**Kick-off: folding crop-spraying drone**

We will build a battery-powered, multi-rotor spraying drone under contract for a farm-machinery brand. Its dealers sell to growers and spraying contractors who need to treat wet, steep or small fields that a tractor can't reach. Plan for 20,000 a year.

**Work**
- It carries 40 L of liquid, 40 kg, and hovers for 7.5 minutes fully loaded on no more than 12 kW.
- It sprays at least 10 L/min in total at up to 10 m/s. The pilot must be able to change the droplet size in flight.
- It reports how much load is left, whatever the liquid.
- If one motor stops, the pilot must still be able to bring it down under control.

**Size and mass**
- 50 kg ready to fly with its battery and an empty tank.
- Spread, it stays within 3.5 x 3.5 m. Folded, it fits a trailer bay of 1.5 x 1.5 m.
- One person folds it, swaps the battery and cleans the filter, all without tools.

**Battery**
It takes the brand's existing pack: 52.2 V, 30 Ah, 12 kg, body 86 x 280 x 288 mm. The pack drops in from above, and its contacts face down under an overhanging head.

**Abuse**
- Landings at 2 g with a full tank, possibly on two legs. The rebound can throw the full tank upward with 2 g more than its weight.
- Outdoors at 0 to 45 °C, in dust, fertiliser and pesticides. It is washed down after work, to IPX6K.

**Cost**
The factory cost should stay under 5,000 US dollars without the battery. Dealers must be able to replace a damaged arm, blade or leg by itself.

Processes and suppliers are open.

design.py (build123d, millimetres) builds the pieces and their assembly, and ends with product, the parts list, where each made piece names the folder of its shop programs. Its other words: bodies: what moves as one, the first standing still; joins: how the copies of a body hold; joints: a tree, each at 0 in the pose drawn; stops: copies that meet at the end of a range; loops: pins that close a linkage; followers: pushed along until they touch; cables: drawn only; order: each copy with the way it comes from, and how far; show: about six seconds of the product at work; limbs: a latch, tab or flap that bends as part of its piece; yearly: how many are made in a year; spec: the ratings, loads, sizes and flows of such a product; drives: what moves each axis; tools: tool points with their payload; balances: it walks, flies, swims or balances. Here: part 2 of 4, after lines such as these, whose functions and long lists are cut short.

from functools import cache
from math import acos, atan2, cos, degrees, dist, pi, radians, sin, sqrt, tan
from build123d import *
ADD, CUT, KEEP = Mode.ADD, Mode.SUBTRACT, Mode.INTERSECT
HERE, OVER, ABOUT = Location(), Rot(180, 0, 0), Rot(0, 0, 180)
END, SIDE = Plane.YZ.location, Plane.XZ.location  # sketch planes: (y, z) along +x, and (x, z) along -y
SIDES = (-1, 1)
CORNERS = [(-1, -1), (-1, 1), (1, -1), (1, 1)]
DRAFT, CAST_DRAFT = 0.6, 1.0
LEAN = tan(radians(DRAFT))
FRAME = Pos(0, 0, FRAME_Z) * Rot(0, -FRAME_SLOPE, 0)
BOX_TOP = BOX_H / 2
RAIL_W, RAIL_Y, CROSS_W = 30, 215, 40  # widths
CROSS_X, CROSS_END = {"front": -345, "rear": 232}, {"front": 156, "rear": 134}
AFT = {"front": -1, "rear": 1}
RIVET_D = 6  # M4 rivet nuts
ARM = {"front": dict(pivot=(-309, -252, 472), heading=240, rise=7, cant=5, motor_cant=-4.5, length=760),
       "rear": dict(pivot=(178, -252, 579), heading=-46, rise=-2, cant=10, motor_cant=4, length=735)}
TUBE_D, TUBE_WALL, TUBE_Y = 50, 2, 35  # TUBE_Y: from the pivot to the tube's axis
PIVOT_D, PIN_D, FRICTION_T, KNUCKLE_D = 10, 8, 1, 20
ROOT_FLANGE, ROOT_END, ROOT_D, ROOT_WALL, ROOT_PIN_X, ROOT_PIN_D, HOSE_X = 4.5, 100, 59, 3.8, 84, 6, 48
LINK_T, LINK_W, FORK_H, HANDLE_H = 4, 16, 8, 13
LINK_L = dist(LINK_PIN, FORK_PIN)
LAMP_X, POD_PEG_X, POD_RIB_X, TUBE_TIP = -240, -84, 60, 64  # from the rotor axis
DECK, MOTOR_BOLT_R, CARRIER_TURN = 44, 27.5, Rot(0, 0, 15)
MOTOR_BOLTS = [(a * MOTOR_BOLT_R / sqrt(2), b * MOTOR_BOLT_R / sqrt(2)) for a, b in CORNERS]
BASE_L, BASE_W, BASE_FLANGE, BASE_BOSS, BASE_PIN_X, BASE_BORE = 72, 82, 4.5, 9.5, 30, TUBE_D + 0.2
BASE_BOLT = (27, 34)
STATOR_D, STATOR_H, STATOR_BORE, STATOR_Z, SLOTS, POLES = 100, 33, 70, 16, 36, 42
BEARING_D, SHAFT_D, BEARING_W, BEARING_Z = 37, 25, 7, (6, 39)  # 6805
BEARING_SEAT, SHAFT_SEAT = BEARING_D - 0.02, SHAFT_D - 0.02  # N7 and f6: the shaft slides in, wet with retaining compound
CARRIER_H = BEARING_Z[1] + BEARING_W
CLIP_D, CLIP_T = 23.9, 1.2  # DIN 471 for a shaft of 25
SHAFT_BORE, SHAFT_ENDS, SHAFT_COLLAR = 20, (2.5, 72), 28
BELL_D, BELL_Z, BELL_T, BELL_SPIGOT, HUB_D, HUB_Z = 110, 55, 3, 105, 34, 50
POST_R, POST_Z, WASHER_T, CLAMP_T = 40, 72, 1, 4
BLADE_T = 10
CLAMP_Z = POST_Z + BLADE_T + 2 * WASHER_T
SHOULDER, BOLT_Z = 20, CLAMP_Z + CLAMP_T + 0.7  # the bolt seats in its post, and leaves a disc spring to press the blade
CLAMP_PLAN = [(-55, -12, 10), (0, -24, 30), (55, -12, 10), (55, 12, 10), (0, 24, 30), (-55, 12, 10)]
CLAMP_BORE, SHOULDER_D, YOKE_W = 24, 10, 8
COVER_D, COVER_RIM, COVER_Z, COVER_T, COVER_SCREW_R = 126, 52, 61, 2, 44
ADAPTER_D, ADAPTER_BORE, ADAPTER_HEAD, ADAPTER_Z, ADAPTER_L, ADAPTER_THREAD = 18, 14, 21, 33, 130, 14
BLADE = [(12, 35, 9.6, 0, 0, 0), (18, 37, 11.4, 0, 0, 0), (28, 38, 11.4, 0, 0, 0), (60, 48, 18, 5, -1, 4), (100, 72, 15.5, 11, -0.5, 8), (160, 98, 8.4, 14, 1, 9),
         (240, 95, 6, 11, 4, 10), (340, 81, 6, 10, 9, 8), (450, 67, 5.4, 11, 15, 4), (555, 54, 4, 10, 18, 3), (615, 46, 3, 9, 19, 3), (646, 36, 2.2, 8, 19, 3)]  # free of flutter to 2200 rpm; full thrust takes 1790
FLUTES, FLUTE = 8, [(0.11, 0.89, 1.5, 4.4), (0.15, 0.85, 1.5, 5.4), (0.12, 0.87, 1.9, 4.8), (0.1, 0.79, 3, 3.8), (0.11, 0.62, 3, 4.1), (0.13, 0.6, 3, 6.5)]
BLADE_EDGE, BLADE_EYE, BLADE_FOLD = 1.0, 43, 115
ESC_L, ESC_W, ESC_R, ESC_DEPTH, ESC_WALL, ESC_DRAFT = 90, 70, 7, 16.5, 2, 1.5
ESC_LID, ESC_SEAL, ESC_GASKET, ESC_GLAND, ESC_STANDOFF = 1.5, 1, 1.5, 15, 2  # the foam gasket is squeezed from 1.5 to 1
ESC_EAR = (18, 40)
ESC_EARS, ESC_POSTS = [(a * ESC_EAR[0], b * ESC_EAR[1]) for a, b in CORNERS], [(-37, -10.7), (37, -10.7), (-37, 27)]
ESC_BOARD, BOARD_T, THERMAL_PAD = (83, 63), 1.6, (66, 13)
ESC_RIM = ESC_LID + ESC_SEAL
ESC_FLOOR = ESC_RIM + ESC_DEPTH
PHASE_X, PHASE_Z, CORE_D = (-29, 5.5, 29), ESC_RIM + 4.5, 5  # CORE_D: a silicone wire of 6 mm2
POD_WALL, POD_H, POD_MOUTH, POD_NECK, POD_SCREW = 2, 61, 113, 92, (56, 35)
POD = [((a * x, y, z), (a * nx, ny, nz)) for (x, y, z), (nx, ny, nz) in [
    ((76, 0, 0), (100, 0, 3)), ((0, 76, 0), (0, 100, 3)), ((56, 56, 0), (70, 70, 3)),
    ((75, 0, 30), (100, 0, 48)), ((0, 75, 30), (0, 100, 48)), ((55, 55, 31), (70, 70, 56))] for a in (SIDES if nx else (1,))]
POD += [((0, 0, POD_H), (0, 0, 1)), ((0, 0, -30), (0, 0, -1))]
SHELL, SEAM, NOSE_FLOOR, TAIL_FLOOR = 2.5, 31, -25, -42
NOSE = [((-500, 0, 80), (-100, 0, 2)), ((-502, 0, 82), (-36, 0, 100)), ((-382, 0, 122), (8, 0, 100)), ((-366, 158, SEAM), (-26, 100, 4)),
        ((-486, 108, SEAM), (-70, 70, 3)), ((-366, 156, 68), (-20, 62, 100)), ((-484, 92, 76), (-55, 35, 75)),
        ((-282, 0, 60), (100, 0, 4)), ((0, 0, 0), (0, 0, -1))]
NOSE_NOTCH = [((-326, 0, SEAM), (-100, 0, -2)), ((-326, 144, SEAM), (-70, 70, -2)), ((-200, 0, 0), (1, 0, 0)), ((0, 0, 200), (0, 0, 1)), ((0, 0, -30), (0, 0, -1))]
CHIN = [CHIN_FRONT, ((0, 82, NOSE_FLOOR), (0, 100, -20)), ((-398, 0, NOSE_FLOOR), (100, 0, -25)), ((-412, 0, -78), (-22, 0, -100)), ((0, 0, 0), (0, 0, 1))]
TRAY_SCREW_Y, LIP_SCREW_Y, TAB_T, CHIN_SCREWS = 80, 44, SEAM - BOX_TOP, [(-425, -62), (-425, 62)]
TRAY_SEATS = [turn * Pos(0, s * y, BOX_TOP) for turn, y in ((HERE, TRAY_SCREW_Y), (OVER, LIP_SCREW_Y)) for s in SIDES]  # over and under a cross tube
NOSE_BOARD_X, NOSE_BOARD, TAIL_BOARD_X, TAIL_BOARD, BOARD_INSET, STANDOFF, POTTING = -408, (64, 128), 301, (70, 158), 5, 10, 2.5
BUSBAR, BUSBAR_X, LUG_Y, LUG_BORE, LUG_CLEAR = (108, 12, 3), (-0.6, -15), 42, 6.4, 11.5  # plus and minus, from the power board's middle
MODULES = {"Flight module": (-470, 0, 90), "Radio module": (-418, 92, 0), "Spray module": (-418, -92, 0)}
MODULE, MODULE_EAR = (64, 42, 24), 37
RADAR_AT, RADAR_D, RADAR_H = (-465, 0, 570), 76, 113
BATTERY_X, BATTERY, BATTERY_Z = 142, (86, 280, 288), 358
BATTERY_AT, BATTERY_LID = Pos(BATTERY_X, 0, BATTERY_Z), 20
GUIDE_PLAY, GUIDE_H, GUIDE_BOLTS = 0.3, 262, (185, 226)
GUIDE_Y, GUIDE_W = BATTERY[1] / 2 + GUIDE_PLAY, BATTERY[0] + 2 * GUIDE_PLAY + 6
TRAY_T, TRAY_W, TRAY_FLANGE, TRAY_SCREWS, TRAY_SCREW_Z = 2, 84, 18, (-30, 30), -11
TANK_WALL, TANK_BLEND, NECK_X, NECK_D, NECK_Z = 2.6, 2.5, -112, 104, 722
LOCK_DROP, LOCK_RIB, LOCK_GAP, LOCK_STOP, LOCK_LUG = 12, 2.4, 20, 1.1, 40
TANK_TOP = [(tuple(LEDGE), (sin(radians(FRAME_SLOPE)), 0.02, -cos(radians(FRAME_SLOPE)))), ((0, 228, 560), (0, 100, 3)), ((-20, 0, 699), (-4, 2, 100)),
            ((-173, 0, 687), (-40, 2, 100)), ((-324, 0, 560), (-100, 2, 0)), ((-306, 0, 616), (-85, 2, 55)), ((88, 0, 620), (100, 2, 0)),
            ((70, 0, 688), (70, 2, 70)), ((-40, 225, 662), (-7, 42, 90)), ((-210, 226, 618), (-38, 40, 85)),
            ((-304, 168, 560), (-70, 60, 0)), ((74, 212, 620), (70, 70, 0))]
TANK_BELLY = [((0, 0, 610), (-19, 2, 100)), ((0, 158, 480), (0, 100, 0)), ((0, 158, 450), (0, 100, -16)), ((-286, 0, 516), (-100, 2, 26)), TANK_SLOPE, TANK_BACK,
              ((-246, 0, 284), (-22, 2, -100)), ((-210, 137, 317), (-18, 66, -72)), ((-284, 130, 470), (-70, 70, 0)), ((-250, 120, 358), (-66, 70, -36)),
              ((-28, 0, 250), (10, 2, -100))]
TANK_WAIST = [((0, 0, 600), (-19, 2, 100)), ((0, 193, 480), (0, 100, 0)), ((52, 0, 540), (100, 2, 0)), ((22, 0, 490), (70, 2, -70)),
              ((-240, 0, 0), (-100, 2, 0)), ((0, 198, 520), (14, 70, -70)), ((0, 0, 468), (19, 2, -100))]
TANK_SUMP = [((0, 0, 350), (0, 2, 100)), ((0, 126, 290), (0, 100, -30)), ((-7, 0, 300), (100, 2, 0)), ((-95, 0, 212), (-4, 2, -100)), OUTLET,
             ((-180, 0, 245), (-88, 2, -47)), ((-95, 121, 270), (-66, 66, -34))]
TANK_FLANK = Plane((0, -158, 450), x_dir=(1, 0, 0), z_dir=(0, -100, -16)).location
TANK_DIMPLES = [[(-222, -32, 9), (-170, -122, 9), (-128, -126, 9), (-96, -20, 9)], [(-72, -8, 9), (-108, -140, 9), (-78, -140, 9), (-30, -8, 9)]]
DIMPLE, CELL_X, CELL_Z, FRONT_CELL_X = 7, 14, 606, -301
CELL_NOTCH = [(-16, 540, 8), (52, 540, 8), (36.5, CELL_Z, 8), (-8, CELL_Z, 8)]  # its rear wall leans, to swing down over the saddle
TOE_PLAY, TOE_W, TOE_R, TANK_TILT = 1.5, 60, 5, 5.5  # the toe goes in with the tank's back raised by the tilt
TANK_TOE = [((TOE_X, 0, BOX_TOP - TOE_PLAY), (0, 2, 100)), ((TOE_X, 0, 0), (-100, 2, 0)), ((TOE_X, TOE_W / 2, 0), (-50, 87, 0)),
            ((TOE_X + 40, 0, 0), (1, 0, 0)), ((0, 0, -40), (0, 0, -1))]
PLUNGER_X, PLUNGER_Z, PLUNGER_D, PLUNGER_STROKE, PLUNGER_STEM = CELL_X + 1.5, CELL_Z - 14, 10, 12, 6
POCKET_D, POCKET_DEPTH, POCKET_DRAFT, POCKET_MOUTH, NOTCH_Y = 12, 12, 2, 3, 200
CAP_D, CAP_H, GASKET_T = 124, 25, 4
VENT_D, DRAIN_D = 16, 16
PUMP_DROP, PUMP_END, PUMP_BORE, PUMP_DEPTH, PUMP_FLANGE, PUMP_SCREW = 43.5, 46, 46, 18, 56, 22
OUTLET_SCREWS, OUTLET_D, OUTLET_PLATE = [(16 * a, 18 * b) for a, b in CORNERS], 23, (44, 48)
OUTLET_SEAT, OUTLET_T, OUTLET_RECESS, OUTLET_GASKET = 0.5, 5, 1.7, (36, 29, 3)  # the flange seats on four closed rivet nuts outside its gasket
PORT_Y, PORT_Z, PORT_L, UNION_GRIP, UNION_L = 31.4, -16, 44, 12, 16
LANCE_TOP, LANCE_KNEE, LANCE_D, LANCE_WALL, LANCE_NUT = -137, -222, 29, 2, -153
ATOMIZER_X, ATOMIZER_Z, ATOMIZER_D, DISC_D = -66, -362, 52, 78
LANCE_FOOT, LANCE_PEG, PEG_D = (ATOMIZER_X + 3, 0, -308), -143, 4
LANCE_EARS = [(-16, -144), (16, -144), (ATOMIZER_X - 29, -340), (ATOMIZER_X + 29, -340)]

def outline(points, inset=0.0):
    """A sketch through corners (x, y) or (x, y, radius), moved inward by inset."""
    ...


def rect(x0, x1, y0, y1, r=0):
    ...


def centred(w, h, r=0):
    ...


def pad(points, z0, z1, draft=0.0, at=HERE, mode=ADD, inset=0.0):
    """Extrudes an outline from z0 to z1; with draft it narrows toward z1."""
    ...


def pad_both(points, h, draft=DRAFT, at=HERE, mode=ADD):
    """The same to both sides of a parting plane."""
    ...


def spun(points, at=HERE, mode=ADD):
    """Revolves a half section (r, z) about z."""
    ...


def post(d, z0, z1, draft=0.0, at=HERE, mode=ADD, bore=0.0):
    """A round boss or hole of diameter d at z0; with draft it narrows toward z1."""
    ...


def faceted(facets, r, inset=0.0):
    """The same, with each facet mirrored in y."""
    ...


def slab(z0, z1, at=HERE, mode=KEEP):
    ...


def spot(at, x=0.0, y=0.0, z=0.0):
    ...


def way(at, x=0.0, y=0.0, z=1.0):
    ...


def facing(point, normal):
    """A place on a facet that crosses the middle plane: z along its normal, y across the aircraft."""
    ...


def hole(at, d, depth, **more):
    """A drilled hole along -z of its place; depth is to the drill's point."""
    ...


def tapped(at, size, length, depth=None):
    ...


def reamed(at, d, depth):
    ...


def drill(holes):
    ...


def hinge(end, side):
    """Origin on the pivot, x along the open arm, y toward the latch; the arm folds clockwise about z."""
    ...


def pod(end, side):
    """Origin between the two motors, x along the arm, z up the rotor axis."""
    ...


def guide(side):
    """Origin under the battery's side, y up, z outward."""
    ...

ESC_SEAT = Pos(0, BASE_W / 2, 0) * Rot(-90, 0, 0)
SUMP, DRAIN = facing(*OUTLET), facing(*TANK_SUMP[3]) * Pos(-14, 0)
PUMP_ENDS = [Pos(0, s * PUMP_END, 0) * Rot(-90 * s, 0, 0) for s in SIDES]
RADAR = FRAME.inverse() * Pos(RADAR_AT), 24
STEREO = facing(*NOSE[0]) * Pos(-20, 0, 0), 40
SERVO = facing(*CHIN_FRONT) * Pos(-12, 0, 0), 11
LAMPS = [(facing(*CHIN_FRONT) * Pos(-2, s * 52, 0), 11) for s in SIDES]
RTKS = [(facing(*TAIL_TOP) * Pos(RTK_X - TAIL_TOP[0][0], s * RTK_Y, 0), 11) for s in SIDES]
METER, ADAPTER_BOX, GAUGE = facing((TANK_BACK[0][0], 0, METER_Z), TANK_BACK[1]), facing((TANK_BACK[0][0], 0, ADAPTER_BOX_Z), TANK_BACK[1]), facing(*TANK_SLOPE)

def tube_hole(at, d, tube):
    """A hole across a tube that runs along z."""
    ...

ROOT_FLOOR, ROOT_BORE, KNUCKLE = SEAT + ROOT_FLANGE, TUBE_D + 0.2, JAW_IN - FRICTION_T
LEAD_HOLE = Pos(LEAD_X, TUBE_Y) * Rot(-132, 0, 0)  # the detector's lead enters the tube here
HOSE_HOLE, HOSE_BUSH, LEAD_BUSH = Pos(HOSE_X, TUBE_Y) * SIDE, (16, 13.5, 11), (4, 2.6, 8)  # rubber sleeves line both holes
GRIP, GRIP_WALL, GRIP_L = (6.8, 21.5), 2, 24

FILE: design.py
def make_handle_sleeve():
    with BuildPart() as p:
        pad(centred(*GRIP, GRIP_WALL), 0, GRIP_L, at=END)
        pad(centred(*GRIP), 0, GRIP_L, at=END, inset=GRIP_WALL, mode=CUT)
    return p.part


LINK_PLAN = rect(-LINK_W / 2 - 0.5, LINK_L + LINK_W / 2 + 0.5, -LINK_W / 2, LINK_W / 2, 7.5)
LINK_HOLES = [reamed(Pos(x, 0, LINK_T), PIN_D - 0.03, LINK_T + 4) for x in (0, LINK_L)]


def make_latch_link():
    with BuildPart() as p:
        pad(LINK_PLAN, 0, LINK_T)
        drill(LINK_HOLES)
    return p.part


def make_ring(d, bore, t):
    with BuildPart() as p:
        post(d, 0, t, bore=bore)
    return p.part


BLADE_WASHER = (26, 10.2, WASHER_T)
ARM_SLEEVE = (54, 50.4, -LAMP_X - 7 - POD_NECK)


def make_arm_tube(end, side):
    """In the pod's coordinates."""
    root = pod(end, side).inverse() * hinge(end, side)
    with BuildPart() as p:
        post(TUBE_D, ROOT_FLOOR - ARM[end]["length"], TUBE_TIP, at=END, bore=TUBE_D - 2 * TUBE_WALL)
        post(ROOT_PIN_D, -30, 30, at=root * Pos(ROOT_PIN_X, TUBE_Y), mode=CUT)
        post(LEAD_BUSH[0], 0, 30, at=root * LEAD_HOLE, mode=CUT)
        post(HOSE_BUSH[0], 0, 30, at=root * HOSE_HOLE, mode=CUT)
        post(20, -30, 30, at=SIDE, mode=CUT)  # ways for cables and hose
        post(20, -30, 0, mode=CUT)
        post(4.1, -30, 30, at=Pos(BASE_PIN_X, 0), mode=CUT)
        post(6, -30, 0, at=Pos(LAMP_X, 0), mode=CUT)
        post(6, -30, 30, at=Pos(POD_PEG_X, 0), mode=CUT)
    return p.part


# ---- Motor pod ----
BASE_HOLES = ([tapped(CARRIER_TURN * Pos(x, y, DECK), 4, 9.5) for x, y in MOTOR_BOLTS]
              + [hole(Pos(s * BASE_BOLT[0], s * BASE_BOLT[1], BASE_BOSS), 5.5, 13) for s in SIDES]
              + [tapped(Pos(s * BASE_BOLT[0], -s * BASE_BOLT[1], BASE_BOSS), 5, 12, 15) for s in SIDES]
              + [tapped(turn * ESC_SEAT * Pos(s * ESC_EAR[0], -ESC_EAR[1]), 3, 7) for turn in (HERE, ABOUT) for s in SIDES]
              + [reamed(Pos(BASE_PIN_X, 0, 33), 3.98, 12), reamed(Pos(0, 0, DECK), ADAPTER_D, 18)])


def cable_way(mode=CUT):
    return pad([(-10, 0), (10, 0), (9, 10, 6), (-9, 10, 6)], -BASE_W, BASE_W, at=SIDE, mode=mode)


def make_motor_base(raw=False):
    """One of two like halves that are bolted face to face and bonded round the tube: an arch with flanges under a ribbed tower"""
    r = TUBE_D / 2
    with BuildPart() as p:
        post(BASE_BORE + 6, -BASE_L / 2, BASE_L / 2, at=END)
        pad(centred(BASE_L, BASE_W), 0, BASE_FLANGE)
        pad(centred(BASE_L, BASE_W, 6), 0, DECK, CAST_DRAFT, mode=KEEP)
        post(26, DECK, 20, -CAST_DRAFT)
        for a, b in CORNERS:
            post(11, BASE_BOSS, 1, -2, Pos(a * BASE_BOLT[0], b * BASE_BOLT[1]))
            pad(rect(a * ESC_EAR[0], a * BASE_BOLT[0], -3, 3), BASE_BOSS, 1, -2, Pos(0, b * BASE_BOLT[1]))
            diagonal = CARRIER_TURN * Rot(0, 0, degrees(atan2(b, a)))
            post(8.5, DECK, 3, -CAST_DRAFT, diagonal * Pos(MOTOR_BOLT_R, 0))
            pad(rect(11, 35, -1.25, 1.25), DECK, 3, -CAST_DRAFT, diagonal)
            pad(rect(14, BEARING_D / 2 - 0.15, -1.2, 1.2), DECK, DECK + 1.5, 10, diagonal)  # pilots for the motor
            with BuildPart():  # lugs for the controllers, with flat ends; they also brace the flanges
                pad(rect(-2.6, 2.6, b * 25, b * BASE_W), DECK, 3, -CAST_DRAFT, Pos(a * ESC_EAR[0], 0))
                slab(-BASE_W / 2, BASE_W / 2, SIDE)
        post(9, 33, 24, -2, Pos(BASE_PIN_X, 0))
        post(BASE_BORE, -BASE_L, BASE_L, at=END, mode=CUT)
        post(ADAPTER_HEAD + 0.5, ADAPTER_Z, r - 6, -2, mode=CUT)
        post(ADAPTER_D - 1, ADAPTER_Z, DECK, 2, mode=CUT)
        cable_way()
        if not raw:
            drill(BASE_HOLES)
    return p.part


CARRIER_D, CARRIER_FLOOR, CARRIER_WAIST = 74, 4, 34
CARRIER_HOLES = [hole(Pos(x, y, CARRIER_FLOOR), 4.5, 7) for x, y in MOTOR_BOLTS]


def make_stator_carrier(raw=False):
    """A hub for two bearings inside a ring for the stator"""
    b, w, s, top = BEARING_SEAT / 2, CARRIER_WAIST / 2, STATOR_BORE / 2, CARRIER_H
    low = BEARING_Z[0] + BEARING_W
    cast = [(21.5, top), (22.3, CARRIER_FLOOR, 0.8), (32, CARRIER_FLOOR, 0.8), (32.8, top)]
    with BuildPart() as p:
        if raw:
            spun([(b - 0.4, 0), (b - 0.8, low - 0.5), (w - 1, low - 0.5), (w - 0.4, BEARING_Z[1] + 0.5), (b - 0.7, BEARING_Z[1] + 0.5), (b - 0.4, top), *cast,
                  (s + 0.3, top), (s + 0.8, STATOR_Z + 0.4), (CARRIER_D / 2 - 0.31, STATOR_Z + 0.4), (CARRIER_D / 2, 0)])
        else:
            spun([(b + 0.4, 0), (b, 0.4), (b, low), (w, low), (w, BEARING_Z[1]), (b, BEARING_Z[1]), (b, top - 0.5), (b + 0.5, top), *cast,
                  (s - 0.5, top), (s, top - 0.5), (s, STATOR_Z), (CARRIER_D / 2 - 0.3, STATOR_Z), (CARRIER_D / 2, 0)])
        pad(rect(-20, 20, CARRIER_D / 2 - 0.7, 50), 0, STATOR_Z + 0.4, -CAST_DRAFT, mode=CUT)  # land of the gate
        for k in range(4):
            pad(rect(21, 33.2, -0.9, 0.9), 36, CARRIER_FLOOR - 1, -CAST_DRAFT, Rot(0, 0, 90 * k))
            for a in (20, 70):
                post(6, 0, CARRIER_FLOOR, -3, Rot(0, 0, 90 * k + a) * Pos(MOTOR_BOLT_R - 0.3, 0), CUT)  # air and drain holes
        if not raw:
            drill(CARRIER_HOLES)
    return p.part


BELL_HOLES = [tapped(Pos(s * POST_R, 0, POST_Z), 8, 20, 25) for s in SIDES] + [tapped(Pos(0, s * COVER_SCREW_R, COVER_Z), 3, 7.5, 10) for s in SIDES]
HUB_TOP, SPIGOT_Z = CLAMP_Z - 0.3, BELL_Z - 4


def make_motor_bell(raw=False):
    """A hub with a deep yoke to the two blade posts, two more spokes and a rim"""
    top, r = BELL_Z + BELL_T, BELL_SPIGOT / 2
    seat = [(r + 0.4, SPIGOT_Z), (r + 0.6, BELL_Z)] if raw else [(r - 0.55, SPIGOT_Z), (r - 0.05, SPIGOT_Z + 0.5), (r - 0.05, BELL_Z)]
    bore = [(11.5, HUB_TOP), (12.1, HUB_Z)] if raw else [(SHAFT_D / 2, HUB_TOP), (SHAFT_D / 2, HUB_Z + 0.6), (SHAFT_D / 2 + 0.6, HUB_Z)]
    with BuildPart() as p:
        spun([(32.5, BELL_Z), (r - 2.7, BELL_Z), (r - 2.5, SPIGOT_Z), *seat, (BELL_D / 2 + 0.4 * raw, BELL_Z), (BELL_D / 2 + 0.3 * raw, top), (35.5, top), (35.3, COVER_Z - 0.5), (32.7, COVER_Z - 0.5)])
        spun([*bore, (HUB_D / 2 + 0.2, HUB_Z), (HUB_D / 2 + 0.4, BELL_Z), (HUB_D / 2 - 0.1, HUB_TOP)])
        w = YOKE_W / 2
        for turn in (HERE, ABOUT):
            pad(rect(-3.5, 3.5, 16, 34), BELL_Z, COVER_Z - 0.5, 3, turn)
            pad([(13.5, -8.5), (19, -w, 5), (30.5, -w, 5), (37, -7), (37, 7), (30.5, w, 5), (19, w, 5), (13.5, 8.5)], BELL_Z, POST_Z - 0.5, CAST_DRAFT, turn)
        for s in SIDES:
            post(17, POST_Z, BELL_Z, -2, Pos(s * POST_R, 0))
            post(6, POST_Z, BELL_Z, 2, Pos(s * POST_R, 0), CUT)
            post(8, COVER_Z, BELL_Z + 1, -3, Pos(0, s * COVER_SCREW_R))
        if not raw:
            drill(BELL_HOLES)
            for s in SIDES:
                post(SHOULDER_D, BOLT_Z - SHOULDER, POST_Z, at=Pos(s * POST_R, 0), mode=CUT)
    return p.part


SHAFT_PRESS = SHAFT_D + 0.05
CLIP_Z = BEARING_Z[0] - CLIP_T


def make_motor_shaft():
    (z0, z1), a, b, c = SHAFT_ENDS, SHAFT_SEAT / 2, SHAFT_PRESS / 2, SHAFT_COLLAR / 2
    with BuildPart() as p:
        spun([(SHAFT_BORE / 2, z0), (a - 0.5, z0), (a, z0 + 0.5), (a, CARRIER_H), (c, CARRIER_H), (c, HUB_Z), (b, HUB_Z), (b, z1 - 1), (b - 0.5, z1), (SHAFT_BORE / 2, z1)])
        post(SHAFT_COLLAR, CLIP_Z - 0.1, BEARING_Z[0], bore=CLIP_D, mode=CUT)
    return p.part


def make_motor_cover():
    """A lid whose ribs fan air out through the motor."""
    r, top = COVER_D / 2, COVER_Z + COVER_T
    with BuildPart() as p:
        spun([(HUB_D / 2 + 0.8, COVER_Z), (r - 6, COVER_Z), (r - 2.2, COVER_Z - 2.5), (r - 2, COVER_RIM), (r, COVER_RIM), (r - 0.15, COVER_Z - 1.3, 1.5), (r - 5.3, top, 2), (HUB_D / 2 + 0.8, top)])
        for k in range(18):
            pad(rect(50, r - 1.5, -0.7, 0.7), COVER_Z - 1, BELL_Z + BELL_T + 0.2, 1, Rot(0, 0, 20 * k + 10))
            pad(rect(50, r - 4, -0.7, 0.7), COVER_Z - 1, COVER_Z + 0.5, -1, Rot(0, 0, 20 * k + 10))
        for s in SIDES:
            post(18.4, COVER_Z - 1, top, at=Pos(s * POST_R, 0), mode=CUT)
            post(3.4, COVER_Z - 1, top, at=Pos(0, s * COVER_SCREW_R), mode=CUT)
        pad(centred(2 * POST_R, YOKE_W + 4.5), COVER_Z - 1, top, mode=CUT)
    return p.part


CLAMP_HOLES = [reamed(Pos(s * POST_R, 0, CLAMP_T), SHOULDER_D, CLAMP_T + 5) for s in SIDES]


def make_blade_clamp():
    """Fits both bolts' shoulders, and so sets the pull of one blade against the other's."""
    with BuildPart() as p:
        pad(CLAMP_PLAN, 0, CLAMP_T)
        post(CLAMP_BORE, 0, CLAMP_T, mode=CUT)
        drill(CLAMP_HOLES)
    return p.part


# Along the chord: the share of full thickness in the aerofoil, and in the rounded bar at the root
FOIL = [(0, 0, 0), (0.06, 0.58, 0.5), (0.18, 0.92, 0.88), (0.35, 1, 1), (0.6, 0.74, 1), (0.82, 0.37, 0.88), (0.94, 0.13, 0.5), (1, 0, 0)]


def blade_skins(x, chord, t, pitch, rise, camber):
    """The lower and the upper curve of a cambered section with blunt edges, from its leading edge, which is toward +y."""
    at, foil = Pos(x, 0, rise) * Rot(pitch, 0, 0), min(max((x - BLADE[2][0]) / (BLADE[4][0] - BLADE[2][0]), 0), 1)
    edge = BLADE_EDGE + (1 - foil) * 3
    skins = [[spot(at, 0, chord * (0.5 - 0.1 * foil - u), camber / 25 * chord * u * (1 - u) + s * (edge + (t - edge) * (foil * f + (1 - foil) * g)) / 2)
              for u, f, g in FOIL] for s in SIDES]
    return [Edge.make_spline(points, parameters=[u for u, _, _ in FOIL]) for points in skins]


def blade_section(row):
    lower, upper = blade_skins(*row)
    return Face(Wire([lower, Edge.make_line(lower @ 1, upper @ 1), upper, Edge.make_line(upper @ 0, lower @ 0)]))


def flute_section(k, row, first, last, width, skin):
    top, deep = blade_skins(*row)[1] @ (first + (last - first) * k / (FLUTES - 1)), 2 * BLADE_T
    a, b = width / 2, width / 2 + deep * tan(radians(CAST_DRAFT))
    return Pos(top) * Pos(0, 0, -skin) * END * outline([(-a, 0), (-b, -deep), (b, -deep), (a, 0)])


def flute_room(k):
    rows = [(-BLADE_EYE / 2 - 1, BLADE_EYE, BLADE_T, 0, 0, 0), *BLADE[2:]]
    with BuildPart() as p:
        loft([flute_section(k, row, *sizes) for row, sizes in zip(rows, FLUTE)], ruled=True)
        post(16, BLADE_T / 2, -3 * BLADE_T, DRAFT, mode=CUT)
    return p.part


def make_blade(hand, flutes=FLUTES):
    """A deep shank and arched inner sections keep the lower rotors' tips clear of the arms as they flap in fast flight."""
    r, h = BLADE_EYE / 2, BLADE_T / 2
    with BuildPart() as p:
        loft([blade_section(row) for row in BLADE[:3]], ruled=True)  # the neck swings under the clamp
        loft([blade_section(row) for row in BLADE[2:]])
        spun([(0, -h), (r - 0.06, -h), (r, 0), (r - 0.06, h), (0, h)], Rot(0, 0, 90))
        post(10.2, -h, h, mode=CUT)
        for k in range(flutes):
            add(flute_room(k), mode=CUT)
        if hand < 0:
            mirror(about=Plane.XZ, mode=Mode.REPLACE)
    return p.part


POD_BORE = TUBE_D - 0.06


def pod_skin(inset=0.0):
    with BuildPart() as p:
        add(faceted(POD, 5, inset))
        post(POD_BORE + 3 * (POD_WALL - inset), -POD_NECK - inset, -60, at=END)
    return p.part


POD_WELLS = [(Pos(a * POD_SCREW[0], b * POD_SCREW[1]), *((3, 3.9) if a == b else (8, 2.8))) for a, b in CORNERS]  # place, floor, bore


def pod_vents(mode=CUT):
    """The rotors' wash comes in through the upper half's slots, runs down the controllers' fins and leaves through the lower half's"""
    return [pad(rect(-3, 3, s * 63, s * 71, 1.5), 28, POD_H, 2 * DRAFT, Pos(9 * k, 0), mode) for k in range(-3, 4) for s in SIDES]


def make_pod_cover():
    """One of two like halves that are screwed together round the tube: neck and rib sit on it, and a peg keeps them clear of the motors."""
    with BuildPart() as room:
        add(pod_skin(POD_WALL))
        for at, _, _ in POD_WELLS:
            post(11, 0, POD_H, -DRAFT, at, CUT)
        pad(centred(1.2, 2 * POD_SCREW[1]), 0, POD_H, -DRAFT, Pos(POD_RIB_X, 0), CUT)
    with BuildPart() as p:
        add(pod_skin())
        slab(0, 100)
        add(room.part, mode=CUT)
        post(POD_MOUTH, POD_H - 4, POD_H + 1, mode=CUT)
        pod_vents()
        post(POD_BORE, POD_RIB_X - 2, POD_RIB_X + 2, at=END, mode=CUT)
        post(5.8, TUBE_D / 2 + 1, TUBE_D / 2 - 3, 1, Pos(POD_PEG_X, 0))
        for at, floor, bore in POD_WELLS:
            post(7.4, floor, POD_H, -DRAFT, at, CUT)
            post(bore, 0, floor, at=at, mode=CUT)
    return p.part


ESC_HOLES = [tapped(Pos(x, y, ESC_FLOOR - ESC_STANDOFF) * OVER, 3, 4, 6) for x, y in ESC_POSTS]
ESC_PLAN, FET_ROW = centred(ESC_L, ESC_W, ESC_R), Pos(0, ESC_POSTS[0][1])
PHASE_WAYS = [Pos(x, -ESC_W / 2, PHASE_Z) * SIDE for x in PHASE_X]
PHASE_NOTCH = [(-4.6, ESC_RIM - PHASE_Z), (4.6, ESC_RIM - PHASE_Z), (4, 4, 3.5), (-4, 4, 3.5)]


def phase_ways(mode=CUT):
    return [pad(PHASE_NOTCH, 2, -4, at=at, mode=mode) for at in PHASE_WAYS]


def make_controller_case(raw=False):
    top = ESC_FLOOR + ESC_WALL
    with BuildPart() as p:
        pad(ESC_PLAN, ESC_RIM, top, ESC_DRAFT)
        for k in range(-7, 8):  # fins
            pad(centred(2.2, 52), top, top + 7, 2.5, Pos(5 * k, 0))
        pad(ESC_PLAN, ESC_RIM, ESC_FLOOR, ESC_DRAFT + 0.5, inset=ESC_WALL, mode=CUT)
        pad(centred(*THERMAL_PAD), ESC_FLOOR - 1, ESC_FLOOR, -10, FET_ROW)
        for x, y in ESC_POSTS:
            post(6.5, top, top + 3.5, 3, Pos(x, y))
            post(6.5, ESC_FLOOR, ESC_FLOOR - ESC_STANDOFF, 3, Pos(x, y))
        phase_ways()
        for x, y in ESC_EARS:
            pad(centred(9, 10, 2), ESC_RIM, ESC_RIM + 3, 2, Pos(x, y * 39 / 40))
            post(6, ESC_RIM, ESC_LID, 5, Pos(x, y))  # sets the gasket's squeeze
            post(3.4, 0, 7, at=Pos(x, y), mode=CUT)
        if not raw:
            drill(ESC_HOLES)
    return p.part


ESC_LID_PLAN = [(s * x, -s * y, r) for s in (1, -1) for x, y, r in [
    (-ESC_L / 2, ESC_W / 2, ESC_R), *[(a * ESC_EAR[0] + u, ESC_W / 2 + v, r) for a in SIDES for u, v, r in ((-5, 0, 1), (-5, 10, 4), (5, 10, 4), (5, 0, 1))], (ESC_L / 2, ESC_W / 2, ESC_R)]]
ESC_LID_HOLES = [(0, 0, ESC_GLAND)] + [(x, y, 3.4) for x, y in ESC_EARS]
ESC_GASKET_HOLE = centred(ESC_L - 7, ESC_W - 7, ESC_R - 3.5)


def make_controller_lid():
    with BuildPart() as p:
        pad(ESC_LID_PLAN, 0, ESC_LID)
        for x, y, d in ESC_LID_HOLES:
            post(d, 0, ESC_LID, at=Pos(x, y), mode=CUT)
    return p.part


def make_controller_gasket():
    with BuildPart() as p:
        pad(ESC_PLAN, 0, ESC_GASKET)
        pad(ESC_GASKET_HOLE, 0, ESC_GASKET, mode=CUT)
    return p.part


def board_holes(size):
    return [(a * (size[0] / 2 - BOARD_INSET), b * (size[1] / 2 - BOARD_INSET)) for a, b in CORNERS]


def make_board(size, holes, lugs=()):
    with BuildPart() as p:
        pad(centred(*size, 2), 0, BOARD_T)
        for x, y in holes:
            post(3.2, 0, BOARD_T, at=Pos(x, y), mode=CUT)
        for at in lugs:
            post(LUG_CLEAR, 0, BOARD_T, at=at, mode=CUT)
    return p.part


def make_busbar():
    """Soldered flat on the power board; the lug's bolt clamps copper on copper."""
    with BuildPart() as p:
        pad(centred(*BUSBAR[:2], 3), 0, BUSBAR[2])
        post(LUG_BORE, 0, BUSBAR[2], at=Pos(-LUG_Y, 0), mode=CUT)
    return p.part


def make_potting(size, bars=(), lugs=()):
    """Silicone cast round a tested board and its parts; its screw corners, sealed plugs and terminals stay free."""
    (a, b), corner = (v / 2 for v in size), 2 * BOARD_INSET - 1
    with BuildPart() as p:
        pad(centred(*size, 2), -POTTING, BOARD_T + POTTING, inset=-1.2)
        for u, v in CORNERS:
            pad(centred(2 * corner, 2 * corner, 4), -5, 10, at=Pos(u * a, v * b), mode=CUT)
        pad(centred(*size, 2), 0, BOARD_T, mode=CUT)
        for at in bars:
            pad(centred(*BUSBAR[:2], 3), BOARD_T, 10, at=at, mode=CUT)
        for at in lugs:
            post(LUG_CLEAR, -5, 0, at=at, mode=CUT)
    return p.part


ADAPTER_PRESS, ADAPTER_SHANK, ADAPTER_SEAT = ADAPTER_D + 0.05, ADAPTER_D - 0.2, DECK - ADAPTER_Z
ADAPTER_HOLES = [tube_hole(Pos(0, 0, -LANCE_PEG - ADAPTER_Z) * Rot(0, 0, 90), PEG_D, ADAPTER_SHANK)]


def make_adapter_shaft():
    """Stands still inside the lower motor's shaft; z runs down from under its head, to an M18 x 1 thread."""
    r, b, relief = ADAPTER_D / 2, ADAPTER_BORE / 2, ADAPTER_L - ADAPTER_THREAD
    with BuildPart() as p:
        spun([(b, -3), (ADAPTER_HEAD / 2, -3), (ADAPTER_HEAD / 2, 0), (ADAPTER_PRESS / 2, 0), (ADAPTER_PRESS / 2, ADAPTER_SEAT), (ADAPTER_SHANK / 2, ADAPTER_SEAT + 1),
              (ADAPTER_SHANK / 2, relief - 2), (r - 0.7, relief - 2), (r - 0.7, relief), (r, relief), (r, ADAPTER_L - 0.7), (r - 0.7, ADAPTER_L), (b, ADAPTER_L)])
        drill(ADAPTER_HOLES)
    return p.part


# ---- Lance and atomizer ----
LANCE_BORE = ADAPTER_SHANK - 0.06


def lance_skin(inset=0.0):
    top, ledge, crown, r = LANCE_TOP - inset, LANCE_NUT + LANCE_WALL - inset + 12 * LEAN, -284 - inset, ATOMIZER_D / 2 - inset
    low = ATOMIZER_Z + inset - (7 + 3.5 * inset) * LEAN
    neck = LANCE_BORE / 2 + 2 * (LANCE_WALL - inset)
    with BuildPart() as p:
        with BuildLine() as path:
            FilletPolyline((0, 0, -175), (0, 0, LANCE_KNEE), LANCE_FOOT, radius=30)
        with BuildSketch(Plane.XY.offset(-175).rotated((0, 0, -90))):
            Circle(LANCE_D / 2 - inset)
        sweep(path=path.wire())
        for x, profile, z0, z1 in (
                (0, [(neck, top + 1), (neck, -170)], -180, top),
                (0, [(18.5 - inset, ledge + 0.5, 3 - inset), (18.5 - inset, -192), (13 - inset, -200)], -210, ledge),
                (ATOMIZER_X, [(21 - inset, crown + 0.5, 12 - inset), (22 - inset, -318), (r, -324), (r, low - 0.5, 3.5 - inset)], low, crown)):
            with BuildPart():  # neck, collar and atomizer housing, with draft on their ends
                spun([(0, profile[0][1]), *profile, (0, profile[-1][1])], Pos(x, 0) * Rot(0, 0, -90))
                pad([(s * y, z + s * abs(y) * LEAN) for s, z in ((1, z0), (-1, z1)) for y in (-40, 0, 40)], -120, 60, at=END, mode=KEEP)
    return p.part


ATOMIZER_MOTOR, ATOMIZER_SCREW, VALVE, BARB_L, FEED_X, FEED_D = (35, 28), 9.5, (18, 22), 10, -20.6, 6
DUCT_TOP = 22  # the liquid cools the motor in a duct along its side
SLANT = Pos(0, 0, LANCE_KNEE) * Rot(0, degrees(atan2(-LANCE_FOOT[0], LANCE_KNEE - LANCE_FOOT[2])), 0)  # z runs up the lance's leg to its knee
VALVE_AT = SLANT * Pos(-2.5, 0, -55)


def lance_holes(side):
    return [hole(Pos(ATOMIZER_X, side * ATOMIZER_SCREW, ATOMIZER_Z) * OVER, 3.4, 4)]

def make_lance_half(side, raw=False):
    """The halves clamp the adapter's shank, with a peg in its cross hole; ribs hold its nut, the valve and the motor."""
    at, shaft_end = Pos(ATOMIZER_X, 0, ATOMIZER_Z), -ADAPTER_Z - ADAPTER_L
    with BuildPart() as room:
        add(lance_skin(LANCE_WALL))
        pad(rect(-14, 30, 17.2, 18.8), 1, -30, -DRAFT, at * SIDE, CUT)
        for x, z in ((6, VALVE[1] / 2), (-5, -0.9), (-5, VALVE[1] + 0.9)):
            pad(rect(-12, x, z - 0.8, z + 0.8), 1, -15, -DRAFT, VALVE_AT * SIDE, CUT)
        for x0, x1, z in ((-20, 20, shaft_end - 0.9), (-20, -12.15, LANCE_NUT - 4.4), (12.15, 20, LANCE_NUT - 4.4)):
            pad(rect(x0, x1, z - 0.8, z + 0.8), 1, -30, -DRAFT, SIDE, CUT)
    with BuildPart() as p:
        add(lance_skin())
        for x, z in LANCE_EARS:
            pad(centred(9, 9, 2.5), 0, -(9 if side > 0 else 3), 1, SIDE * Pos(x, z))
        slab(0, -50, SIDE)
        add(room.part, mode=CUT)
        post(LANCE_BORE, LANCE_TOP + 1, LANCE_TOP - 5, mode=CUT, at=Rot(0, 0, -90))
        post(ADAPTER_D + 0.4, LANCE_PEG - 5, LANCE_NUT - 1, mode=CUT, at=Rot(0, 0, -90))
        post(PEG_D - 0.05, -LANCE_BORE / 2 - 1, -ADAPTER_BORE / 2 - 0.1, 1, SIDE * Pos(0, LANCE_PEG))
        post(ADAPTER_BORE, shaft_end + 1, shaft_end - 3, mode=CUT, at=Rot(0, 0, -90))
        post(ATOMIZER_MOTOR[0], 10, 30, at=at, mode=CUT)
        post(VALVE[0], 2, VALVE[1] - 2, at=VALVE_AT, mode=CUT)
        post(12, -1, 5, at=at, mode=CUT)
        post(FEED_D + 0.2, -1, 5, at=at * Pos(FEED_X, 0), mode=CUT)
        for x, z in LANCE_EARS:
            post(2.3 if side > 0 else 3.2, 0, -10, at=SIDE * Pos(x, z), mode=CUT)
        if side < 0:
            mirror(about=Plane.XZ, mode=Mode.REPLACE)
        if not raw:
            drill(lance_holes(side))
    return p.part


DISC_Z, DISC_RIB, DISC_NUT = -9, 3, -12


def make_spray_disc():
    """z from the atomizer's underside."""
    with BuildPart() as p:
        spun([(0, DISC_NUT), (3.6, DISC_NUT), (4, DISC_Z - 2), (DISC_D / 2 - 0.04, DISC_Z - 2), (DISC_D / 2, DISC_Z), (4.2, DISC_Z), (4, -1), (0, -1)])
        spun([(12, DISC_Z - 1), (12.3, -18), (13.8, -18), (14.2, DISC_Z - 1)])
        for k in range(24):  # ribs
            pad(rect(24, DISC_D / 2 - 1, -0.6, 0.6), DISC_Z, DISC_Z + DISC_RIB + 1, 1, Rot(0, 0, 15 * k))
        post(DISC_RING[0] + 0.2, DISC_Z + DISC_RIB, 0, bore=20, mode=CUT)  # seat of the ring
        with BuildPart(mode=CUT):  # takes the motor's flatted shaft
            post(3.96, -1, DISC_NUT)
            pad(rect(1.58, 3, -3, 3), 0, -14, mode=CUT)
    return p.part


DISC_RING = (72, 47, 1.5)


# ---- Tank and pumps ----
@cache
def tank_skin(inset=0.0, neck_top=NECK_Z):
    with BuildPart() as dents:
        back, floor, r = NOTCH_Y - inset, NOTCH_Y - POCKET_DEPTH - inset, POCKET_D / 2 + inset
        pad(CELL_NOTCH, back, 250, -1.2, SIDE, inset=0.3 - inset)
        fillet(dents.faces().sort_by(Axis.Y)[-1].edges(), TANK_BLEND + inset)
        spun([(0, floor), (r - POCKET_DEPTH * tan(radians(POCKET_DRAFT)), floor, TANK_BLEND + inset), (r, back, POCKET_MOUTH - inset),
              (POCKET_D / 2 + POCKET_MOUTH + 1, back), (0, back + 5)], SIDE * Pos(PLUNGER_X, PLUNGER_Z))  # blind pocket for the plunger's pin
        for plan in TANK_DIMPLES:
            with BuildPart() as dimple:
                pad(plan, 2 - inset, -DIMPLE - inset, 40, TANK_FLANK, inset=-1.7 - inset * tan(radians(25)))
                fillet(dimple.faces().sort_by(Axis((0, 0, 0), way(TANK_FLANK)))[0].edges(), TANK_BLEND + inset)
    with BuildPart() as p:
        add(faceted(TANK_BELLY, 16, inset))
        add(FRAME * faceted(TANK_TOE, TOE_R, inset))
        fillet(p.edges(Select.NEW), TANK_BLEND + inset)
        for facets, r in ((TANK_SUMP, 12), (TANK_WAIST, 12), (TANK_TOP, 14)):
            add(faceted(facets, r, inset))
            fillet(p.edges(Select.NEW), TANK_BLEND + inset)
        post(NECK_D - 1.8 * inset, 660, neck_top, at=Pos(NECK_X, 0))
        fillet(p.edges(Select.NEW), TANK_BLEND + inset)
        add(dents.part, mode=CUT)
        add(dents.part.mirror(Plane.XZ), mode=CUT)
    return p.part


def tank_outside(neck_top=NECK_Z):
    """With the two ribs of the cap's twist lock, each with two stops under it"""
    at, under = Pos(NECK_X, 0), NECK_Z - LOCK_DROP
    with BuildPart() as p:
        post(NECK_D + 2 * LOCK_RIB, under - 5, under + LOCK_RIB, at=at, bore=NECK_D - 4)
        pad(centred(2 * LOCK_GAP, 200), under - 6, under + 4, at=at, mode=CUT)
        for turn in (HERE, ABOUT):
            for x0, x1 in ((0, 70), (-70, -LOCK_GAP - 2 * LOCK_STOP)):
                pad(rect(x0, x1, LOCK_STOP, 70), under - 6, under, at=at * turn, mode=CUT)
        add(tank_skin(0.0, neck_top))
    return p.part


TANK_UNITS, RIVET_HEAD = [(METER, 40), (ADAPTER_BOX, 17), (GAUGE, 34)], 0.8
TANK_NUTS = [at * Pos(s * k, 0) for at, k in TANK_UNITS for s in SIDES] + [SUMP * Pos(x, y, OUTLET_SEAT - RIVET_HEAD) for x, y in OUTLET_SCREWS]
TANK_HOLES = [hole(SUMP, OUTLET_D, 12), hole(GAUGE, 16.5, 10), hole(DRAIN, DRAIN_D, 10)] + [hole(at, RIVET_D, 6) for at in TANK_NUTS]


def make_tank():
    with BuildPart() as p:
        add(tank_outside())
        add(tank_skin(TANK_WALL, NECK_Z + 1), mode=CUT)
        drill(TANK_HOLES)
    return p.part


CAP_LIFT = GASKET_T - 1.3
LUG_TOP, SKIRT_R = -CAP_LIFT - LOCK_DROP, NECK_D / 2 + LOCK_RIB + 0.3
LUG_SECTOR = [(LOCK_STOP / tan(radians(LOCK_LUG)), LOCK_STOP), (70, LOCK_STOP), (70, 70 * tan(radians(LOCK_LUG)))]


def lug_window(turn):
    """A slot in the crown through which the mould forms a lug"""
    with BuildPart() as p:
        spun([(NECK_D / 2 + 0.1, LUG_TOP - 2.2), (SKIRT_R + 0.25, LUG_TOP - 2.2), (SKIRT_R + 0.5, 5), (NECK_D / 2 - 0.1, 5)], turn * Rot(0, 0, -90))
        pad(LUG_SECTOR, -CAP_H, 6, at=turn, mode=KEEP)
    return p.part


def make_tank_cap():
    """z from the underside of its crown; two lugs turn under the neck's ribs and squeeze the gasket."""
    r, vent = SKIRT_R, VENT_D / 2 + 0.2
    with BuildPart() as p:
        spun([(vent, 0), (44, 0), (44.2, -2.8), (45.9, -2.8), (46, 0), (r, 0), (r + 0.25, 3 - CAP_H), (CAP_D / 2, 3 - CAP_H), (CAP_D / 2 - 0.04, 6 - CAP_H),
              (r + 3, 6 - CAP_H), (r + 2.7, 3, 1.5), (49, 3), (48.6, 7, 1), (45.9, 7, 1), (45.5, 3), (vent, 3)], Rot(0, 0, -15))
        for k in range(12):  # grip ribs
            pad(rect(r + 1.5, CAP_D / 2 - 0.5, -1.6, 1.6, 0.9), 6 - CAP_H, -2, 1.5, Rot(0, 0, 30 * k))
        for turn in (HERE, ABOUT):
            add(lug_window(turn), mode=CUT)
            with BuildPart():
                post(2 * r + 2, LUG_TOP - 3, LUG_TOP, bore=NECK_D + 0.4, at=turn * Rot(0, 0, -90))
                pad(LUG_SECTOR, -CAP_H, 0, at=turn, mode=KEEP)
                pad([(0, LUG_TOP - 1.7), (14, LUG_TOP), (0, LUG_TOP)], 0, 70, at=turn * END, mode=CUT)  # lead-in
    return p.part


CAP_GASKET = (NECK_D - 0.5, 90, GASKET_T)  # stretched over the cap's spigot
PLUG_D, PLUG_L, PLUG_Z, STRAINER_SEAT, STRAINER_RIM = 26, 10, -24, 16.5, (23, 2)  # the filter's plug is M26 x 1.5
STRAINER_SLOTS, STRAINER_SLOT, STRAINER_PITCH = 9, 1, 2.4
STRAINER_L, FILTER_MOUTH = STRAINER_SEAT - PLUG_Z - PLUG_L, Pos(0, 0, PLUG_Z) * OVER
COCK_D, COCK_L, COCK_Z, COCK_WAY = 19, 46, 28.5, 11  # the cock between tank and strainer; its way is narrow enough to be covered when shut
COCK = Pos(-COCK_L / 2, 0, COCK_Z) * ABOUT * END


def strainer_room(inset, mode=CUT):
    return post(20.5 - 2 * inset, 0, STRAINER_L - inset, 1.5, mode=mode)


def make_strainer():
    """A slotted basket in the pumps' inlet; it stands on the filter's plug, and comes out with its dirt when that is undone by hand"""
    with BuildPart() as p:
        strainer_room(0, ADD)
        for k in range(STRAINER_SLOTS):
            for s in SIDES:
                pad(rect(s * 0.9, s * 6, 0, STRAINER_SLOT), -12, 12, at=SIDE * Pos(0, 6 + k * STRAINER_PITCH), mode=CUT)
        post(STRAINER_RIM[0], 0, STRAINER_RIM[1], 1)
        pad(rect(STRAINER_RIM[0] / 2 - 0.6, 20, -8, 8), 0, STRAINER_RIM[1], -1, mode=CUT)  # land of the gate
        strainer_room(1.6)
    return p.part


def pump_core(at, mode=CUT):
    """Suction passage, chamber and the O-ring's seat of one pump."""
    r = PUMP_BORE / 2
    return spun([(0, -PUMP_END), (8.6, -PUMP_END), (9, -PUMP_DEPTH), (r - 0.3, -PUMP_DEPTH), (r, -1.5), (r + 2.6, -1.5), (r + 2.65, 0), (0, 0)], at, mode)


def pump_inlet(mode=CUT):
    r, floor = OUTLET_GASKET[0] / 2 + 0.2, PUMP_DROP - OUTLET_RECESS
    return spun([(0, STRAINER_SEAT), (COCK_WAY / 2 - 0.1, STRAINER_SEAT), (COCK_WAY / 2 + 0.3, floor), (r, floor), (r + 0.05, PUMP_DROP), (0, PUMP_DROP)], mode=mode)


def filter_room(mode=CUT):
    return post(STRAINER_RIM[0] + 0.2, STRAINER_SEAT, PLUG_Z, -DRAFT, mode=mode)


def cock_room(mode=CUT):
    return post(COCK_D, 1, -COCK_L - 1, DRAFT, COCK, mode)


PUMP_SCREWS = [(a * PUMP_SCREW, b * PUMP_SCREW) for a, b in CORNERS]


PORTS = [END * Pos(s * PORT_Y, PORT_Z, PORT_L) for s in SIDES]
PORT_HOLES = [hole(at, 7, UNION_GRIP + 7, tap=8, pitch=1, tap_depth=UNION_GRIP + 2) for at in PORTS]  # M8 x 1, for push-in fittings
PORT_HOLES += [hole(FILTER_MOUTH, PLUG_D - 1.5, PLUG_L + 13, tap=PLUG_D, pitch=1.5, tap_depth=PLUG_L + 3)]


def make_pump_housing(raw=False):
    """Two pumps back to back on one inlet: y is their axis, z points into the tank, the outlets along x."""
    with BuildPart() as p:
        post(23, -PUMP_END + 2, PUMP_END - 2, at=SIDE)
        spun([(0, PLUG_Z), (PLUG_D / 2 + 2.5, PLUG_Z), (PLUG_D / 2 + 2.5, STRAINER_SEAT + 2.5), (0, STRAINER_SEAT + 5)], Rot(0, 0, 90))
        for s in SIDES:  # barrel of the filter's cock
            post(COCK_D + 6, 0, s * COCK_L / 2, DRAFT, END * Pos(0, COCK_Z))
        with BuildPart():
            pad_both(rect(-OUTLET_PLATE[1] / 2, OUTLET_PLATE[1] / 2, PUMP_DROP - OUTLET_T, PUMP_DROP + 2), OUTLET_PLATE[0] / 2, at=END)
            slab(0, PUMP_DROP)
        for s, at in zip(SIDES, PUMP_ENDS):
            spun([(0, -1), (PUMP_BORE / 2 + 3, -1), (PUMP_BORE / 2 + 3, -PUMP_DEPTH - 2), (0, -PUMP_DEPTH - 5.5)], at)
            with BuildPart():
                pad_both(rect(s * (PUMP_END - 6), s * (PUMP_END + 2), -PUMP_FLANGE / 2, PUMP_FLANGE / 2), PUMP_FLANGE / 2, at=END)
                slab(0, -20, at)
            post(15.4, 0, PORT_L, DRAFT, END * Pos(s * PORT_Y, PORT_Z))
        pump_inlet()
        cock_room()
        filter_room()
        for s, at in zip(SIDES, PUMP_ENDS):
            pump_core(at)
            post(5.8, 4, PORT_L, -DRAFT, END * Pos(s * PORT_Y, PORT_Z), CUT)
            for x, y in PUMP_SCREWS:
                post(2.3, 0, -6.5, at=at * Pos(x, y), mode=CUT)
        for x, y in OUTLET_SCREWS:
            post(4.5, PUMP_DROP - OUTLET_T - 0.5, PUMP_DROP, at=Pos(x, y), mode=CUT)
        if not raw:
            drill(PORT_HOLES)
    return p.part


CUP_T, CUP_H, PUMP_EAR = 2.5, 20, 4.7
SPINDLE, SPINDLE_GROOVES = (-13.5, 18.5), (-10.85, 16.25)
THRUST_D, THRUST_T, THRUST_Z, BUSH_D, IMPELLER_HUB = 11, 1.5, -10.2, 6, (-7, 11.2)


def make_pump_spindle():
    """One groove is moulded into the cup; the other takes a DIN 6799 clip behind the thrust washer, which a flat keeps still."""
    with BuildPart() as p:
        post(4, *SPINDLE)
        for z in SPINDLE_GROOVES:
            post(5, z, z + 0.65, bore=3.2, mode=CUT)
        pad(rect(-3, 3, 1.65, 3), SPINDLE[0], THRUST_Z + THRUST_T, mode=CUT)
    return p.part


def make_thrust_washer():
    with BuildPart() as p:
        post(THRUST_D, 0, THRUST_T, bore=4.05)
        pad(rect(-2, 2, 1.7, 3), 0, THRUST_T)
    return p.part


def make_impeller_bush():
    low, high = IMPELLER_HUB
    with BuildPart() as p:
        post(BUSH_D + 0.04, low, high - 0.2, bore=4.05)
        post(THRUST_D, low - THRUST_T, low, bore=4.05)
    return p.part


def make_impeller_magnet():
    with BuildPart() as p:
        post(20, 0, 10, bore=10)
        pad(rect(4.2, 7, -4, 4), 0, 10)  # the flat carries the torque
    return p.part


def make_pump_cup():
    """The closed wall between the motor's magnets and the liquid."""
    with BuildPart() as p:
        pad(centred(PUMP_FLANGE, PUMP_FLANGE, 5), 0, CUP_T, 1)
        post(25.5, CUP_T, CUP_H, 1)
        spun([(21, 0), (21.1, -3), (22.4, -3), (22.85, -2.4), (22.9, 0)])
        spun([(0, 0), (11.3, 0), (11, CUP_H - 1.5), (4, CUP_H - 1.5), (3.9, 11.5), (0, 11.5)], mode=CUT)
        add(make_pump_spindle(), mode=CUT)
        for x, y in PUMP_SCREWS:
            post(3.2, 0, CUP_T, at=Pos(x, y), mode=CUT)
    return p.part


IMPELLER_HOLES = [hole(Pos(0, 0, IMPELLER_HUB[1]), BUSH_D, 22)]


def make_impeller(raw=False):
    """Moulded through its magnet. The vanes are radial, since the two pumps turn opposite ways as seen from their motors."""
    with BuildPart() as p:
        spun([(1.95, -7), (4.6, -7), (4.8, -2), (7.9, -2), (8.1, -7), (20, -7), (19.96, -5), (10.3, -5), (10.2, 0), (6.6, 0), (6.6, 10), (6.5, 11.2), (1.75, 11.2)])
        add(make_impeller_magnet(), mode=CUT)
        if not raw:
            drill(IMPELLER_HOLES)
        for k in range(8):
            pad(rect(8.3, 19.8, -0.9, 0.9), -7, 0.7 - PUMP_DEPTH, 1, Rot(0, 0, 45 * k + 22.5))
        for k in range(4):  # balance holes
            post(2.5, -7, -5, at=Rot(0, 0, 90 * k + 45) * Pos(12.6, 0), mode=CUT)
    return p.part


# ---- Battery bay ----
GUIDE_REACH, GUIDE_T = RAIL_Y - RAIL_W / 2 - GUIDE_Y, 3
GUIDE_BOSS = rect(-12, 12, GUIDE_BOLTS[0] - 12, GUIDE_BOLTS[1] + 12, 11)
FLARE, FLARE_L = 8, 14
TONGUE_X, TONGUE_ROOT, TONGUE_TOP, SLIT = (-40, -16), 215, 300, 1.5  # the battery's catch
TOOTH_X, TOOTH_Z = (-34, -22), (BATTERY[2] - BATTERY_LID + 1, BATTERY[2] - 10)


def flared(top, low, high):
    """A section (y, z) between two depths, which leans outward at its top."""
    return [(TONGUE_ROOT, low), (top - FLARE_L, low), (top, low + FLARE), (top, high + FLARE), (top - FLARE_L, high), (TONGUE_ROOT, high)]


def make_battery_guide(catch=False):
    """A ribbed channel with a flared mouth that the battery slides down; a hollow boss reaches out to the rail.
    The left one has a tongue whose window snaps over a tooth on the battery; a thumb pushes it outward to free the battery."""
    half, knee = GUIDE_W / 2, GUIDE_H - FLARE_L
    with BuildPart() as p:
        pad(rect(-half, half, -TRAY_FLANGE, knee), 0, GUIDE_T, 1)
        pad(flared(GUIDE_H, 0, GUIDE_T), 3.2 - half, half - 3.2, at=END)
        for s in SIDES:
            horn = [(s * x, y) for x, y in ((half, knee + 5), (half + 2.5, GUIDE_H), (half + 1, GUIDE_H), (half - 3, knee + 5))]
            pad([(s * (half - 3), 4), (s * half, 4), *horn], 0, -10, 1)
        for x in (-36, -18, 0, 18, 36):
            pad(rect(x - 1.1, x + 1.1, 0, TONGUE_ROOT - 2 if catch and x < 0 else knee - 2), GUIDE_T, 11, 1)
        for y in (0, 130, TONGUE_ROOT - 3):
            pad(rect(-37.5, 37.5, y - 1.1, y + 1.1), GUIDE_T, 11, 1)
        pad(GUIDE_BOSS, GUIDE_T, GUIDE_REACH, 1.5)
        chamfer(p.faces().sort_by(Axis.Z)[-1].edges(), 3)
        pad(GUIDE_BOSS, 0, GUIDE_REACH - 4, 1.5, inset=3, mode=CUT)
        for y in GUIDE_BOLTS:
            post(5.5, GUIDE_REACH - 5, GUIDE_REACH, at=Pos(0, y), mode=CUT)
        for x in TRAY_SCREWS:
            post(4.5, 0, GUIDE_T, at=Pos(x, TRAY_SCREW_Z), mode=CUT)
        if catch:
            pad(rect(TONGUE_X[0] - SLIT, TONGUE_X[1] + SLIT, TONGUE_ROOT, TONGUE_TOP), 0, 20, mode=CUT)
            pad(flared(TONGUE_TOP, 0, GUIDE_T), *TONGUE_X, at=END)
            pad(rect(TOOTH_X[0] - 1, TOOTH_X[1] + 1, TOOTH_Z[0] - 1, TOOTH_Z[1] + 0.1), 0, GUIDE_T, mode=CUT)
    return p.part


TRAY_WINDOWS = [rect(-28, 28, s * 10, s * 118, 8) for s in SIDES]
TRAY_HOLES = [hole(BATTERY_AT.inverse() * guide(s) * Pos(x, TRAY_SCREW_Z), 4.5, 4) for s in SIDES for x in TRAY_SCREWS]


def make_battery_tray():
    y, t = GUIDE_Y, TRAY_T
    with BuildPart() as p:
        pad([(-y, -TRAY_FLANGE), (t - y, -TRAY_FLANGE), (t - y, -t, t), (y - t, -t, t), (y - t, -TRAY_FLANGE), (y, -TRAY_FLANGE), (y, 0, 2 * t), (-y, 0, 2 * t)], -TRAY_W / 2, TRAY_W / 2, at=END)
        for window in TRAY_WINDOWS:
            pad(window, 0, -t, mode=CUT)
        drill(TRAY_HOLES)
    return p.part


# ---- Nose and tail ----
def unit_holes(*units):
    """Two screw holes and a cable hole for each unit."""
    return [hole(at * Pos(0, y), d, SHELL + 0.3 * d + 1) for at, k in units for y, d in ((-k, 3.4), (0, 9), (k, 3.4))]


def ears(points, z1, bore):
    for x, y in points:
        pad(centred(10.4, 10.4, 2.8), SEAM, z1, 1, Pos(x, y))
        post(bore, SEAM, z1, at=Pos(x, y), mode=CUT)


def standoffs(points, floor, bore=2.3):
    for x, y in points:
        post(6, floor + STANDOFF, floor + 1, -1, Pos(x, y))
        post(bore, floor + STANDOFF, floor + 1.5, at=Pos(x, y), mode=CUT)


def tray_notch(end, wall_x, mode=CUT):
    return pad(centred(14, 2 * TRAY_SCREW_Y - 28), SEAM, -16, 3, Pos(wall_x + AFT[end] * 2, 0), mode)


def tray_lips(end, wall_x):
    return [rect(CROSS_X[end] - AFT[end] * 9, wall_x + AFT[end] * 3.2, s * (LIP_SCREW_Y - 11), s * (LIP_SCREW_Y + 11), 1.5) for s in SIDES]


def tray_mount(end, wall_x, floor):
    """Tabs over the cross tube and lips under it, and a notch in line with its cable slots."""
    x, out = CROSS_X[end], AFT[end]
    for s, lip in zip(SIDES, tray_lips(end, wall_x)):
        pad(rect(x - out * 9, wall_x + out * 2, s * (TRAY_SCREW_Y - 13), s * (TRAY_SCREW_Y + 11.5), 1.5), SEAM, BOX_TOP, 1)
        pad(lip, -BOX_TOP, -BOX_TOP - TAB_T, 1)
        if floor > -BOX_TOP:  # the lip hangs below the floor, on a step with three ribs
            pad(rect(wall_x + out * 0.9, wall_x + out * 3.4, s * (LIP_SCREW_Y - 12), s * (LIP_SCREW_Y + 12)), -17, -BOX_TOP, 1)
            for y in (-9, 0, 9):
                pad(rect(wall_x + out * 2, wall_x + out * 28, y - 1.1, y + 1.1), -17, -BOX_TOP - TAB_T, 1, Pos(0, s * LIP_SCREW_Y))
    for at in TRAY_SEATS:
        post(4.5, 0, TAB_T, at=Pos(x, 0) * at, mode=CUT)
    tray_notch(end, wall_x)


def tray_ribs(end, wall_x, floor, y, length):
    """They carry the tabs' pull down into the floor"""
    near, far = wall_x + AFT[end] * 2.2, wall_x + AFT[end] * length
    with BuildPart() as p:
        for s in SIDES:
            pad(rect(wall_x, far, s * y - 0.6, s * y + 0.6), SEAM, floor, -DRAFT)
        pad([(near, SEAM - 1), (near, floor + 7), (near + AFT[end] * 6, floor + 1), (far + AFT[end] * 2, floor + 1), (far + AFT[end] * 2, floor + 5)], -150, 150, at=SIDE, mode=KEEP)
    return p.part


NOSE_HOLES, CHIN_HOLES, TAIL_HOLES = unit_holes(RADAR, STEREO), unit_holes(SERVO, *LAMPS), unit_holes(*RTKS)
CHIN_HOLES += [hole(facing(*CHIN[3]) * Pos(18, 0), 4, 5)]  # drain
NOSE_POSTS = [(NOSE_BOARD_X + x, y) for x, y in board_holes(NOSE_BOARD)]
TAIL_POSTS = [(TAIL_BOARD_X + x, y) for x, y in board_holes(TAIL_BOARD)]
MODULE_AT = {name: Pos(x, y, NOSE_FLOOR + STANDOFF) * Rot(0, 0, a) for name, (x, y, a) in MODULES.items()}
MODULE_POSTS = [tuple(spot(at, s * MODULE_EAR))[:2] for at in MODULE_AT.values() for s in SIDES]
NOSE_VENT = Plane((-366, -156, 68), x_dir=(100, 0, 20), z_dir=(-20, -62, 100)).location * Pos(-49, 50)
CHIN_WAYS, CHIN_WELL = [(-452, -60), (-452, 60)], NOSE_FLOOR - 8


def nose_skin(inset=0.0):
    with BuildPart() as p:
        add(faceted(NOSE, 8, inset))
        post(RADAR_D + 4 - 1.6 * inset, -inset, -64, -14, RADAR[0])
        add(faceted([NOSE[0], *NOSE[3:5], *NOSE[7:], ((0, 0, 200), (0, 0, 1))], 8, inset), mode=KEEP)
        add(faceted(NOSE_NOTCH, 8, -inset), mode=CUT)
    return p.part


def cell_way(mode=CUT):
    """Clears the front load cell."""
    return pad(centred(20, 30), SEAM, SEAM + 4, 3, Pos(NOSE_NOTCH[0][0][0], 0), mode)
